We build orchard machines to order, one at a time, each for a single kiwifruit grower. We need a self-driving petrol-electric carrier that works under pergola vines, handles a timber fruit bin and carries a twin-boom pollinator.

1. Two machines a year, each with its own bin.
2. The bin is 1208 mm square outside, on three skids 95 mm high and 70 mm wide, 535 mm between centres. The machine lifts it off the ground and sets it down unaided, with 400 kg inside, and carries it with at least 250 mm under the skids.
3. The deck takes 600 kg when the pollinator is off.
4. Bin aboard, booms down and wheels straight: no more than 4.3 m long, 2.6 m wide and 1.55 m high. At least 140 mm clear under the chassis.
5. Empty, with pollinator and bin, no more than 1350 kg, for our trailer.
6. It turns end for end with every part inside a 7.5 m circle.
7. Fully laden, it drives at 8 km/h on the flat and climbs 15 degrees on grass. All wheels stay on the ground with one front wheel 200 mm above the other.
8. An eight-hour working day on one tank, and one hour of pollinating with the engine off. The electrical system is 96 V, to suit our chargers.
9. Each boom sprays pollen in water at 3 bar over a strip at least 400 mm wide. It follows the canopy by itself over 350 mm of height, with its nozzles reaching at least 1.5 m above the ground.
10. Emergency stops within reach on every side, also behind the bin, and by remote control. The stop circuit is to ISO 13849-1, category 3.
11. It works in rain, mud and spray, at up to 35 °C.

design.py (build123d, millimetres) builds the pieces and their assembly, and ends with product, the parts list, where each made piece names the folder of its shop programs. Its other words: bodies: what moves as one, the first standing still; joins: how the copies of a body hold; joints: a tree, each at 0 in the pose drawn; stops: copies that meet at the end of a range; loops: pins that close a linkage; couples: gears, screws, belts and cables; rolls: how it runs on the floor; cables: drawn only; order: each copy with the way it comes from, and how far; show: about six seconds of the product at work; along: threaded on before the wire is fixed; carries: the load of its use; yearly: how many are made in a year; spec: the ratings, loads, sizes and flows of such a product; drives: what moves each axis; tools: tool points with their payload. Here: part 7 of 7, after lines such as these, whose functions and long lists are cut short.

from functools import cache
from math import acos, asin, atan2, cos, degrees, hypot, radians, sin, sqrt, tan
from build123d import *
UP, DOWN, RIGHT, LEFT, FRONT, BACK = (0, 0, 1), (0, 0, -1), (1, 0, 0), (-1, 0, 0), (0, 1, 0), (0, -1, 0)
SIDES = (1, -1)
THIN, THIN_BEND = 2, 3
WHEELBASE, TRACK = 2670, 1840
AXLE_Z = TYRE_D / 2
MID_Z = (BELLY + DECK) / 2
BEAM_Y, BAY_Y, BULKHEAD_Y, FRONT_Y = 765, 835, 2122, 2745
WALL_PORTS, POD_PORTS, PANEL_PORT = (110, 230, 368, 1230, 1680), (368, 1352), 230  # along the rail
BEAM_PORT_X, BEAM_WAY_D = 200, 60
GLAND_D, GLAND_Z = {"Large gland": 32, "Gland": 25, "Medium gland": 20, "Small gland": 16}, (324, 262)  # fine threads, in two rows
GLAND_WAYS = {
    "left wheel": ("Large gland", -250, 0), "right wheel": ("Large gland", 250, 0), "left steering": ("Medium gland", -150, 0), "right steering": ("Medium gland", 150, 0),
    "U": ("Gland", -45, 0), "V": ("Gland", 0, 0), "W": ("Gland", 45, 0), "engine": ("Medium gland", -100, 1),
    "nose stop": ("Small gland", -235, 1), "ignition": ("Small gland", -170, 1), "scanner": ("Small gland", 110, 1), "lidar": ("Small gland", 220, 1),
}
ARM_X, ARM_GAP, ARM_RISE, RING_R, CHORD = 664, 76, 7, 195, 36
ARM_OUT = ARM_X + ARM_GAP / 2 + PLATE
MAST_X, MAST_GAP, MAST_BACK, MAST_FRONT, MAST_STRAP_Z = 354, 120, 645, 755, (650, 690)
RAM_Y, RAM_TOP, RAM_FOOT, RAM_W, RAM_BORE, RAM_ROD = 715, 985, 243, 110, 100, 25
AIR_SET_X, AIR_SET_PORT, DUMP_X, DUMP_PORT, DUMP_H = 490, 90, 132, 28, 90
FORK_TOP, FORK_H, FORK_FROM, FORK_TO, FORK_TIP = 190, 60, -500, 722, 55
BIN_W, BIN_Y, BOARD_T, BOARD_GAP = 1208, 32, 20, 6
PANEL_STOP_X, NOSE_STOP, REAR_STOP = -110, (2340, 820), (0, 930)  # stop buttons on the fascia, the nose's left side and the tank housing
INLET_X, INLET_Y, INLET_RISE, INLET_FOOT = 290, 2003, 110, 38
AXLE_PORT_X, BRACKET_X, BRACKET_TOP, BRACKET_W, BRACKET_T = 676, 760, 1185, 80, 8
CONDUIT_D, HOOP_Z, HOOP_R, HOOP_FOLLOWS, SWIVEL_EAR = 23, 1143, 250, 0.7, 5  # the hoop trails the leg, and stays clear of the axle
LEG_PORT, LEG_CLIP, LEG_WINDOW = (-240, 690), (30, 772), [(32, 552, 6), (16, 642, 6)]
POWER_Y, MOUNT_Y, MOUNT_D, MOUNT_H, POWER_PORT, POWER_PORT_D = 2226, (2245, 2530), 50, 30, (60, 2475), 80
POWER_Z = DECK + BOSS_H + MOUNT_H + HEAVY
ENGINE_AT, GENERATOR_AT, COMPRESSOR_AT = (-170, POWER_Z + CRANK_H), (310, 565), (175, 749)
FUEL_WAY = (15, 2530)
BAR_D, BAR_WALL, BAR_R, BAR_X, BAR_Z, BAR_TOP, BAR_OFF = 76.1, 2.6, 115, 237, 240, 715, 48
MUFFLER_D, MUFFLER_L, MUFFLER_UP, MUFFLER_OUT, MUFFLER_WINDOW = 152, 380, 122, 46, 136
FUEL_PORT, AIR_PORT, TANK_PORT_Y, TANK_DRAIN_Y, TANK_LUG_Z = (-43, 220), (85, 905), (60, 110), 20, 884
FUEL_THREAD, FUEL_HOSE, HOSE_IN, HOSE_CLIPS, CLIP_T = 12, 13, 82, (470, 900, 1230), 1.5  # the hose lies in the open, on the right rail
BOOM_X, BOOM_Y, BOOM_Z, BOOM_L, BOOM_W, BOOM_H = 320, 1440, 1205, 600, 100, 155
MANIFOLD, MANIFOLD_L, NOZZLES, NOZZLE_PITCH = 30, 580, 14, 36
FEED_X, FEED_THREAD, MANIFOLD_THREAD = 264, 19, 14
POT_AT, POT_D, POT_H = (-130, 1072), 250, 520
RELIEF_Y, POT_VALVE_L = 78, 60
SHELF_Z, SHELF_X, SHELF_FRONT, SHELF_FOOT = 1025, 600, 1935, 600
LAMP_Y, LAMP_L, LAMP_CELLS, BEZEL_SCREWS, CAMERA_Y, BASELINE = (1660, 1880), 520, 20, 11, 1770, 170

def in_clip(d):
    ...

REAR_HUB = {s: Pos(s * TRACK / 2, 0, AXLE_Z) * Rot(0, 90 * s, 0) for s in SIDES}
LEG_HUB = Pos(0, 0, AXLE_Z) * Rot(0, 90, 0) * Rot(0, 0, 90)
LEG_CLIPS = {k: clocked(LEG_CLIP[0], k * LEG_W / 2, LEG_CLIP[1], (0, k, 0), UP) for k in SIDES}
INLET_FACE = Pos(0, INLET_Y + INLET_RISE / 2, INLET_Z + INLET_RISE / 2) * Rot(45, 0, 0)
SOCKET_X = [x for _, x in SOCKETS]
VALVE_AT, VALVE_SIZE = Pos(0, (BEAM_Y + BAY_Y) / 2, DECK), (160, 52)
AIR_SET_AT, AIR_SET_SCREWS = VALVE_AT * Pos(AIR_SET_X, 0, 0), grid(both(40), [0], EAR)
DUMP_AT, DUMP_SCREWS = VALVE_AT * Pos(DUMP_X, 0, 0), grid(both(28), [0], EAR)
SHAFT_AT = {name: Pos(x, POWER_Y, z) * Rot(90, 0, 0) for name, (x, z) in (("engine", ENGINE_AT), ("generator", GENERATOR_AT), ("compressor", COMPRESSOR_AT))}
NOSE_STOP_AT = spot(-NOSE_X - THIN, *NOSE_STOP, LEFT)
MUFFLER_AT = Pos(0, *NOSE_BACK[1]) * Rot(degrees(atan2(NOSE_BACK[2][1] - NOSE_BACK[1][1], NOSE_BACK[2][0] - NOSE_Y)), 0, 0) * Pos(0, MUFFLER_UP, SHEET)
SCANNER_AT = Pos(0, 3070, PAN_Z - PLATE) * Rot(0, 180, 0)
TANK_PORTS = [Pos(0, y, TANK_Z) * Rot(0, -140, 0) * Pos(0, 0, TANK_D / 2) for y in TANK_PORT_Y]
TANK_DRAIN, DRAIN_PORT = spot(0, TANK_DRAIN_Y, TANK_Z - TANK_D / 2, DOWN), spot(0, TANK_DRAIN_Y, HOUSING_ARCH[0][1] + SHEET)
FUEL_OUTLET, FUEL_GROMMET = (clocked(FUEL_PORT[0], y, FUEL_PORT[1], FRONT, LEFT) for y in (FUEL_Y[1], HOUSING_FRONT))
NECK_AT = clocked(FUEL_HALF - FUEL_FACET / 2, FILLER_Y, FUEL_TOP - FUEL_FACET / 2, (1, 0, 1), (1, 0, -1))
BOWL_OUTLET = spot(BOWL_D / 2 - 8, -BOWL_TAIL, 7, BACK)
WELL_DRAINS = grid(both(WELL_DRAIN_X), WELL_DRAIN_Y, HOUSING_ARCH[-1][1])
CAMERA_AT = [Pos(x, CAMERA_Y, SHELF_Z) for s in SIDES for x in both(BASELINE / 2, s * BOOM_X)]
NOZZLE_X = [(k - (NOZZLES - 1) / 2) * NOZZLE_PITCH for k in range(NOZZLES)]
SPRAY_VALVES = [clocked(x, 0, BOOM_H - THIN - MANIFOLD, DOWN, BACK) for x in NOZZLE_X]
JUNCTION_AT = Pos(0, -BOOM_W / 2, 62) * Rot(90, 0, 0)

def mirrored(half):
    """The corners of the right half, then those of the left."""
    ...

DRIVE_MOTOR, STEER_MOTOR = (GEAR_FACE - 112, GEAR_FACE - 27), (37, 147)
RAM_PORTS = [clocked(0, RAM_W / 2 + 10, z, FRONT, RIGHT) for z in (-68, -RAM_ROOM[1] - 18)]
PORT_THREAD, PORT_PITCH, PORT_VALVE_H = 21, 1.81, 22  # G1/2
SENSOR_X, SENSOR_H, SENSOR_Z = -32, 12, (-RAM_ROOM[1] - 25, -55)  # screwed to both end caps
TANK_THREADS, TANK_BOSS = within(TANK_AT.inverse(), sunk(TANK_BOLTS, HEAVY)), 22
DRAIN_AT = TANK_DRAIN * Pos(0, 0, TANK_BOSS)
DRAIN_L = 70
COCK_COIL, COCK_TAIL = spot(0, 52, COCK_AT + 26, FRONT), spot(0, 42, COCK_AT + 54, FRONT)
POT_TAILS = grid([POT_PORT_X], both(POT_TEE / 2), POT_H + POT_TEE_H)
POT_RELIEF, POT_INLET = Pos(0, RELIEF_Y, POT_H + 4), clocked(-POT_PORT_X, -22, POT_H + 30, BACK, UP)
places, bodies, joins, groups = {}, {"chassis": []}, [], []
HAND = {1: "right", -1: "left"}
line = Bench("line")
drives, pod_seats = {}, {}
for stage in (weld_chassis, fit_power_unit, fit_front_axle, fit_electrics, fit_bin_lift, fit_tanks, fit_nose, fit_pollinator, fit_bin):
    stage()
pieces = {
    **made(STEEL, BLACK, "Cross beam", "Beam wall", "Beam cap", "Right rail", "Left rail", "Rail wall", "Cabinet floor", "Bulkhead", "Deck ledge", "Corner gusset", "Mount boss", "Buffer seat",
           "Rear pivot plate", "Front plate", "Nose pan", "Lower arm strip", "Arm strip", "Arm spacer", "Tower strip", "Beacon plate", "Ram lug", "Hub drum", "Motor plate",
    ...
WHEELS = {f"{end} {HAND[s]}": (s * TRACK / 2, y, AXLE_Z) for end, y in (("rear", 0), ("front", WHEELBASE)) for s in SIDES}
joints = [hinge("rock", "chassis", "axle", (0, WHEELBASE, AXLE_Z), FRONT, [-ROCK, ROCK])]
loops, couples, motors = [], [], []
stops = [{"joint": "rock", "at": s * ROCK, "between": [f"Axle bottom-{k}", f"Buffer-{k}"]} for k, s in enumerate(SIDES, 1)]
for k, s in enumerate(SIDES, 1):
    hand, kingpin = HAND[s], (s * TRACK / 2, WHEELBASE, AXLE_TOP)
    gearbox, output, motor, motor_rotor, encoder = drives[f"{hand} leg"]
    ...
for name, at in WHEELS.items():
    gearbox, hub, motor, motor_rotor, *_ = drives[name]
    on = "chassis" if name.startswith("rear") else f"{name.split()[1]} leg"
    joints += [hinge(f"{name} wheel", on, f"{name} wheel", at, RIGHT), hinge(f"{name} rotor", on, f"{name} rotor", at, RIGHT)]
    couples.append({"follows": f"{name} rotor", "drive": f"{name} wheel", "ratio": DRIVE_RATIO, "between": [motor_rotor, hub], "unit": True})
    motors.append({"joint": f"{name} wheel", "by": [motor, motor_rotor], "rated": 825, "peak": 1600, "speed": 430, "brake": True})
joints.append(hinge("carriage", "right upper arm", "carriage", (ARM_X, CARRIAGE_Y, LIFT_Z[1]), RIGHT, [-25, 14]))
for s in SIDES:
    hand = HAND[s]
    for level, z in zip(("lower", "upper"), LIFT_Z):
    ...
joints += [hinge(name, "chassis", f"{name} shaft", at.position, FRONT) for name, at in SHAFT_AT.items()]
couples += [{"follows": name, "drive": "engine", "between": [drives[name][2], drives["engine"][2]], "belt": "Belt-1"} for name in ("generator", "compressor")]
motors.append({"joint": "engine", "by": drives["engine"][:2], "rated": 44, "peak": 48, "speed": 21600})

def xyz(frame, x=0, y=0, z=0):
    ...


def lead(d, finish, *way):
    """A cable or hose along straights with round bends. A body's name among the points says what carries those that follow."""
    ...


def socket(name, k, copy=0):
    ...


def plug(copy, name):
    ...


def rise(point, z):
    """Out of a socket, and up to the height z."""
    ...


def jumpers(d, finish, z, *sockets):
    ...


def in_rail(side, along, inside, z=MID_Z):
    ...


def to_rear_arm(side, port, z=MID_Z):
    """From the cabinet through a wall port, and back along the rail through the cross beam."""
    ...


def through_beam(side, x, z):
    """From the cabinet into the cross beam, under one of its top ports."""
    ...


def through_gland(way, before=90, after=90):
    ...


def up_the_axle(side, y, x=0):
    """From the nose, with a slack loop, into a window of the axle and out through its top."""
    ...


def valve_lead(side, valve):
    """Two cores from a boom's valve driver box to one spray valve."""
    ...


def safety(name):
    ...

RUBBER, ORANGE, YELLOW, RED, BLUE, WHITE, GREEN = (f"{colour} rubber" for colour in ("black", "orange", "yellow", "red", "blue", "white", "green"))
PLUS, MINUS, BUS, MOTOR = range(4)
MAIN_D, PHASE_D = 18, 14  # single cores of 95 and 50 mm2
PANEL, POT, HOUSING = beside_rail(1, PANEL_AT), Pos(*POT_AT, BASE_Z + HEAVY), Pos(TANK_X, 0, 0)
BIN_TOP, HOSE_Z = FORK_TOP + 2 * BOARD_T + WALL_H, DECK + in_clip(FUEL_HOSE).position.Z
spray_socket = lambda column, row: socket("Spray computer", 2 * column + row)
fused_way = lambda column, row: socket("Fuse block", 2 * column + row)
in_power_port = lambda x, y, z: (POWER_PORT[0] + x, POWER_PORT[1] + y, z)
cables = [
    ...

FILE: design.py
    lead(7, RED, *rise(safety("nose"), 296), (GLAND_WAYS["nose stop"][1], 1900, 296), *through_gland("nose stop", 30, 60), (-215, 2240, 280), (-230, 2295, 385), (-345, 2300, 385), (-345, 2305, 520), (-510, 2340, 600), (-510, *NOSE_STOP), xyz(NOSE_STOP_AT, z=-45)),
    # Generator, engine and lidars
    *(lead(PHASE_D, ORANGE, *rise(socket("Generator controller", k), GLAND_Z[0]), *through_gland(phase, 170), in_power_port(x, y, GLAND_Z[0] - 10), in_power_port(x, y, 500),
           (GENERATOR_AT[0] + 20 * (k - 1), POWER_Y + 279, 694), xyz(SHAFT_AT["generator"], 20 * (k - 1), 129, -150)) for k, (phase, x, y) in enumerate((("U", 12, 20), ("V", 22, 0), ("W", 12, -20)))),
    lead(10, RUBBER, *rise(socket("Generator controller", 3), 290), (-100, 1990, 290), *through_gland("engine", 30), in_power_port(-15, -10, 290), in_power_port(-15, -10, 520), xyz(SHAFT_AT["engine"], 115, -30, -200)),
    lead(5, RED, *rise(safety("ignition"), 296), (GLAND_WAYS["ignition"][1], 1900, 296), *through_gland("ignition", 30), in_power_port(-25, 3, 280), in_power_port(-25, 3, 490), xyz(SHAFT_AT["engine"], 115, -60, -210)),
    lead(5, RUBBER, xyz(SHAFT_AT["engine"], 115, 10, -220), (40, POWER_Y + 220, 600), (COMPRESSOR_AT[0], POWER_Y + 239, COMPRESSOR_AT[1]), xyz(SHAFT_AT["compressor"], 0, 0, -200)),
    lead(6, RUBBER, *rise(socket("Computer", 3, 1), 290), (110, 1880, 290), (110, 1930, GLAND_Z[1]), *through_gland("scanner", 30), (115, 2500, 255), (115, 2620, 252), (0, 2690, BAR_Z), (0, 2900, BAR_Z), xyz(SCANNER_AT, 0, -30, 26)),
    lead(6, YELLOW, *rise(socket("Ethernet switch", 4), 290), (220, 1880, 290), (220, 1930, GLAND_Z[1]), *through_gland("lidar", 30, 60), *up_the_axle(1, 14, 12), (AXLE_PORT_X + 12, WHEELBASE + 14, 1010),
         (BRACKET_X - 12, WHEELBASE, 1080), (BRACKET_X - 12, WHEELBASE, BRACKET_TOP - 12), (BRACKET_X - 12, WHEELBASE, BRACKET_TOP + 10), (TRACK / 2 - 51.5, WHEELBASE, BRACKET_TOP + 10)),
    *(lead(4, RED, *rise(socket("Converter 12 V", k), 294), (GLAND_WAYS[way][1], 1880, 294), (GLAND_WAYS[way][1], 1930, GLAND_Z[1] + 4), *through_gland(way, 30, 0)) for k, way in ((3, "scanner"), (4, "lidar"))),
    # Sockets and pollinator
    *(lead(d, finish, *rise(source, z), (x, INLET_Y - 70, z), (x, INLET_Y + 55, z), (x, INLET_Y + 55, 388)) for d, finish, source, x, z in (
        (8, RUBBER, socket("Inverter", 2), SOCKET_X[0], 335), (6, WHITE, plug(0, 0), SOCKET_X[1], 340), (6, YELLOW, socket("Ethernet switch", 3), SOCKET_X[3], 335),
        (7, ORANGE, socket("Main fuse", 1), SOCKET_X[4] - 8, 325), (7, RUBBER, socket("Return bar", 8), SOCKET_X[4] + 8, 325), (5, WHITE, safety("cells"), SOCKET_X[4], 335),
        (12, RED, socket("Module converter", 3), SOCKET_X[2] + 7, 310), (12, RUBBER, socket("Module converter", 4), SOCKET_X[2] - 7, 310))),
    *(lead(d, finish, xyz(INLET_FACE, x, 0, 14), xyz(INLET_FACE, x, 0, 150), (x / 2, 1650, 610), *rise(end, 610)[::-1]) for d, finish, x, end in (
        (8, WHITE, SOCKET_X[1], spray_socket(1, 1)), (12, RUBBER, SOCKET_X[2] - 7, fused_way(2, 1)), (12, ORANGE, SOCKET_X[2] + 7, fused_way(3, 1)), (8, YELLOW, SOCKET_X[3], spray_socket(4, 1)))),
    *(link for d, finish, way, column in ((11, RED, 1, 0), (7, RED, 2, 2), (5, WHITE, 3, 3), (11, RED, 4, 5)) for link in jumpers(d, finish, 565, fused_way(way, 0), spray_socket(column, 1))),
    *(lead(7, RUBBER, *rise(fused_way(column, 1), 700), (9 * s, CAMERA_Y + 9 * ahead, 950), (9 * s, CAMERA_Y + 9 * ahead, SHELF_Z + 60), (0, y, SHELF_Z + 60), (33 * s, y, SHELF_Z + 60))
      for s, columns in zip(SIDES, ((4, 5), (1, 0))) for column, ahead, y in zip(columns, (-1, 1), LAMP_Y)),
    *(lead(5, YELLOW, *rise(spray_socket(column, 0), 680), (x / 26, CAMERA_Y, 930), (x / 26, CAMERA_Y, SHELF_Z + 35), (x / 4, CAMERA_Y - 50, SHELF_Z + 35), (x, CAMERA_Y - 50, SHELF_Z + 35), (x, CAMERA_Y - 22, SHELF_Z + 35))
      for column, x in enumerate(sorted(camera.position.X for camera in CAMERA_AT), 1)),
    # Air, fuel, flexible exhaust pipes and pollen
    lead(12, BLUE, xyz(HOUSING * TANK_PORTS[0], z=TANK_BOSS), (752, AIR_PORT[0] - 9, 905), (650, AIR_PORT[0] - 12, 900), (660, AIR_PORT[0] - 12, 790), (ARM_OUT + 12, 100, 740), (ARM_OUT + 12, 270, 490),
         (ARM_X - 5, 375, 460), (ARM_X - 5, 440, 320), (ARM_X - 2, BEAM_Y - 30, MID_Z - 19), (ARM_X - 10, BAY_Y, MID_Z - 20), in_rail(1, 120, 25, 215), in_rail(1, 1560, 25, 215), in_rail(1, WALL_PORTS[4] - 20, 40, MID_Z + 7),
         in_power_port(-10, 22, MID_Z + 7), in_power_port(-10, 22, 800), (COMPRESSOR_AT[0], POWER_Y + 239, COMPRESSOR_AT[1] + 167), xyz(SHAFT_AT["compressor"], 0, 167, -155)),
    lead(12, BLUE, xyz(HOUSING * TANK_PORTS[1], z=TANK_BOSS), (752, AIR_PORT[0] + 9, 905), (665, AIR_PORT[0] + 12, 895), (675, AIR_PORT[0] + 12, 795), (ARM_OUT + 12, 120, 745), (ARM_OUT + 12, 290, 510),
         (ARM_X + 14, 420, 440), (ARM_X, 790, 378), (590, 800, 400), xyz(AIR_SET_AT, 70, 0, AIR_SET_PORT), xyz(AIR_SET_AT, 25, 0, AIR_SET_PORT)),
    lead(12, BLUE, xyz(AIR_SET_AT, -25, 0, AIR_SET_PORT), xyz(AIR_SET_AT, -62, 0, AIR_SET_PORT), (420, 820, 376), (230, 820, 381), xyz(DUMP_AT, 45, 0, DUMP_PORT), xyz(DUMP_AT, 18, 0, DUMP_PORT)),
    lead(12, BLUE, xyz(DUMP_AT, -18, 0, DUMP_PORT), xyz(VALVE_AT, 58, 0, DUMP_PORT)),
    lead(11, RUBBER, xyz(HOUSING * NECK_AT * BOWL_OUTLET), xyz(HOUSING * NECK_AT * BOWL_OUTLET, z=18), *(xyz(HOUSING * WELL_DRAINS[-2], 5, 0, z) for z in (675, -10))),
    lead(8, RUBBER, xyz(HOUSING * DRAIN_AT, z=DRAIN_L), xyz(HOUSING * DRAIN_PORT, z=-20)),
    lead(8, RUBBER, xyz(VALVE_AT, 0, 24, 21), (0, 880, 381), (-120, 880, 940), xyz(POT * POT_INLET, z=POT_VALVE_L + 45), xyz(POT * POT_INLET, z=POT_VALVE_L)),
    lead(6, RUBBER, xyz(POT * POT_INLET, 16, 0, 10), xyz(POT * POT_INLET, 45, 0, 10), xyz(POT, 0, -75, POT_H + 75), xyz(POT, 0, -28, POT_H + 75)),
    lead(FUEL_HOSE, RUBBER, xyz(HOUSING * FUEL_OUTLET * COCK_TAIL, z=-4), xyz(HOUSING * FUEL_OUTLET * COCK_TAIL, z=112), (620, 860, 374), in_rail(1, 160, HOSE_IN, 371), in_rail(1, 300, HOSE_IN, HOSE_Z),
         in_rail(1, 1460, HOSE_IN, HOSE_Z), (130, 2290, 390), (-20, 2400, 385), (*FUEL_WAY, 360), (*FUEL_WAY, POWER_Z), (*FUEL_WAY, 795), xyz(SHAFT_AT["engine"], 80, 240, -255)),
    *(lead(28, "stainless steel", (ENGINE_AT[0] + 152 * s, POWER_Y + 94, 770), (ENGINE_AT[0] + 120 * s, POWER_Y + 84, 830), xyz(MUFFLER_AT, 65 * s - 85, 0, MUFFLER_OUT - MUFFLER_D / 2)) for s in SIDES),
    *(lead(18, WHITE, xyz(POT * tail, z=-4), xyz(POT * tail, z=high), *way, (s * (BOOM_X - FEED_X), BOOM_Y - 60, 640), f"{HAND[s]} boom", (s * (BOOM_X - FEED_X), BOOM_Y, 1200),
           (s * (BOOM_X - FEED_X), BOOM_Y, BOOM_Z + BOOM_H - THIN - MANIFOLD - 26))
      for s, tail, high, way in zip(SIDES, POT_TAILS, (90, 60), ([(90, 1130, 1100), (200, 1230, 770), (150, 1260, 610)], [(-110, 1240, 1040), (-130, 1250, 610)]))),
    # The elastic cord across the bin's end and round its corners, hooked between the side boards
    lead(12, RUBBER, "carriage", *mirrored([(BIN_W / 2 + x, BIN_Y - BIN_W / 2 + y, z) for x, y, z in ((5, 330, 362), (6, 24, 544), (6, -3, 552), (3, -6, 552), (-24, -6, 552), (-334, -7, 478), (-BIN_W / 2, -7, 455))])),
]
for s in SIDES:
    hand, kingpin, ram = HAND[s], s * TRACK / 2, Pos(s * MAST_X, RAM_Y, RAM_TOP)
    axle_point = lambda out, y, z: (kingpin + s * out, WHEELBASE + y, z)
    box = DRIVE_MOTOR[0] - 13  # the terminal box, along the wheel's axis
    clip = xyz(LEG_CLIPS[-1] * in_clip(CONDUIT_D))
    cables += [
        lead(CONDUIT_D, RUBBER, *rise(socket("Motor controller", MOTOR, 1 + s), 338), (s * 385, 1000, 338), *to_rear_arm(s, WALL_PORTS[0]), xyz(REAR_HUB[s], 0, 260, box), xyz(REAR_HUB[s], 0, 106, box)),
        # The hoop hangs in its swivel eye; only what lies below the axle turns with the leg
        lead(CONDUIT_D, RUBBER, *rise(socket("Motor controller", MOTOR, 4 + s), 336), (s * 250, 1800, 334), *through_gland(f"{hand} wheel", 170, 70), *up_the_axle(s, -8), (s * AXLE_PORT_X, WHEELBASE - 8, 1020),
             axle_point(-215, -85, HOOP_Z), axle_point(-120, -50, HOOP_Z), f"{hand} hoop", axle_point(-50, 0, HOOP_Z), axle_point(150, 0, HOOP_Z), axle_point(HOOP_R, 0, 1040), axle_point(HOOP_R, -10, clip.Z),
             f"{hand} leg", axle_point(185, -120, clip.Z), axle_point(90, clip.Y, clip.Z), axle_point(-25, clip.Y, clip.Z), axle_point(-160, -185, 780), axle_point(LEG_PORT[0], -170, LEG_PORT[1]),
             axle_point(LEG_PORT[0], -10, LEG_PORT[1]), axle_point(box, 0, 570), axle_point(box, 0, AXLE_Z + 106)),
        lead(11, RUBBER, *rise(socket("Motor controller", MOTOR, (4, 1)[s < 0]), 322), (s * 150, 1800, 322), *through_gland(f"{hand} steering", 170), *up_the_axle(s, 12, -4), (s * (AXLE_PORT_X - 4), WHEELBASE + 12, 1000),
             axle_point(-210, 90, 1040), axle_point(-130, 90, 1040), axle_point(-130, 34, 1040)),
        lead(5, RUBBER, "axle", axle_point(-130, 0, 1070), axle_point(-130, 0, 1108), axle_point(-68, 0, 1108)),
        lead(10, ORANGE, *rise(spray_socket((5, 0)[s < 0], 0), 570), (s * 220, BOOM_Y - 74, 570), (s * (BOOM_X - 32), BOOM_Y - 74, 570)),
        lead(10, RUBBER, *rise(fused_way((5, 0)[s < 0], 0), 600), (s * 100, BOOM_Y - 20, 620), (s * 250, BOOM_Y, 700), (s * 250, BOOM_Y, 890), (s * 250, BOOM_Y - 78, 890), (s * 250, BOOM_Y - 78, 690), (s * BOOM_X, BOOM_Y - 78, 690),
             f"{hand} boom", xyz(Pos(s * BOOM_X, BOOM_Y, BOOM_Z) * JUNCTION_AT, 0, -50, 28)),
        *(valve_lead(s, valve) for valve in SPRAY_VALVES),
        lead(4, RUBBER, *rise(socket("Computer", 3, 0), 326), *through_beam(s, 2 * (s - 1), 326), (s * (BEAM_PORT_X + 2) - 2, 800, 460), (s * 230, 850, 760), f"{hand} barrel",
             xyz(ram, SENSOR_X, 130, SENSOR_Z[0] + 50), xyz(ram, SENSOR_X, RAM_W / 2 + SENSOR_H, SENSOR_Z[0] + 50)),
        lead(4, BLUE, f"{hand} barrel", *(xyz(ram * RAM_PORTS[k], x, 0, PORT_VALVE_H / 2) for k, x in ((0, 22), (0, 38), (1, 38), (1, 22)))),  # pilot pair
    ]
    for x, port in zip((45, 22), RAM_PORTS):
        end = xyz(ram * port, z=PORT_VALVE_H)
        cables.append(lead(12, RUBBER, xyz(VALVE_AT, s * x, 24, 21), (s * x, 890, 381), (s * (x + 80), 890, end.Z + 110), f"{hand} barrel", (end.X, 870, end.Z), end))
    for hub, body in ((REAR_HUB[s], "chassis"), (Pos(kingpin, WHEELBASE, 0) * Rot(0, 0, 180 * (s < 0)) * LEG_HUB, f"{hand} leg")):
        z = DRIVE_MOTOR[0]
        cables += [lead(4, RUBBER, body, xyz(hub, 38, 90, z - 14), xyz(hub, 70, 90, z - 14), xyz(hub, 49.5, 49.5, z - 14)),  # park brake
                   lead(4, RUBBER, body, xyz(hub, 0, 74, z - 31.5), xyz(hub, 0, 29, z - 35))]  # encoder


def steered(*angles):
    return {f"{HAND[s]} {joint}": round(share * angle) for s, angle in zip(SIDES, angles) for joint, share in (("steering", 1), ("hoop", HOOP_FOLLOWS))}


# Pollen in water, from the right boom's hose tail to its last nozzle
spray = {"of": "water", "bar": 3, "bore": 0.8, "in": [BOOM_X - FEED_X, BOOM_Y, BOOM_Z + BOOM_H - THIN - MANIFOLD - 22], "out": [BOOM_X + NOZZLE_X[-1], BOOM_Y, BOOM_Z + BOOM_H + 3]}

product = {
    "name": "Kiwifruit orchard robot with twin-boom pollinator",
    "yearly": 2,
    "pieces": pieces,
    "bodies": bodies,
    "joins": joins,
    "joints": joints,
    "stops": stops,
    "loops": loops,
    "couples": couples,
    "drives": motors,
    "rolls": {"along": list(FRONT), "wheels": [[f"{name} wheel", drives[name][-1]] for name in WHEELS]},
    "tools": [{"on": f"Fork-{k}", "at": [s * MAST_X, BIN_Y, FORK_TOP], "payload_kg": 200} for k, s in enumerate(SIDES, 1)]
    + [{"on": f"Manifold-{k}", "at": [s * BOOM_X, BOOM_Y, BOOM_Z + BOOM_H], "payload_kg": 1} for k, s in enumerate(SIDES, 1)],
    "carries": [{"on": ["Fork-1", "Fork-2"], "newtons": 3900}, {"on": ["Right rail-1", "Left rail-1"], "newtons": 5900}],
    "cables": cables,
    "order": groups + line.steps,
    "show": [
        {"move": {"right ram": 150, "engine": -720}, "seconds": 1.2},
        {"move": {"roll": 700, "right boom": 300, "left boom": 120}, "seconds": 1.6},
        {"light": True, "move": {"roll": 1400, "right boom": 80, "left boom": 330}, "seconds": 1.6},
        {"move": {**steered(109, 71), "right boom": 0, "left boom": 0}, "seconds": 1.4},
        {"move": {**steered(0, 0), "right ram": -90}, "seconds": 1.4},
    ],
    "spec": {"grams": 1025000, "size": [2160, 3800, 1365], "volts": 96, "flows": [spray]},
}
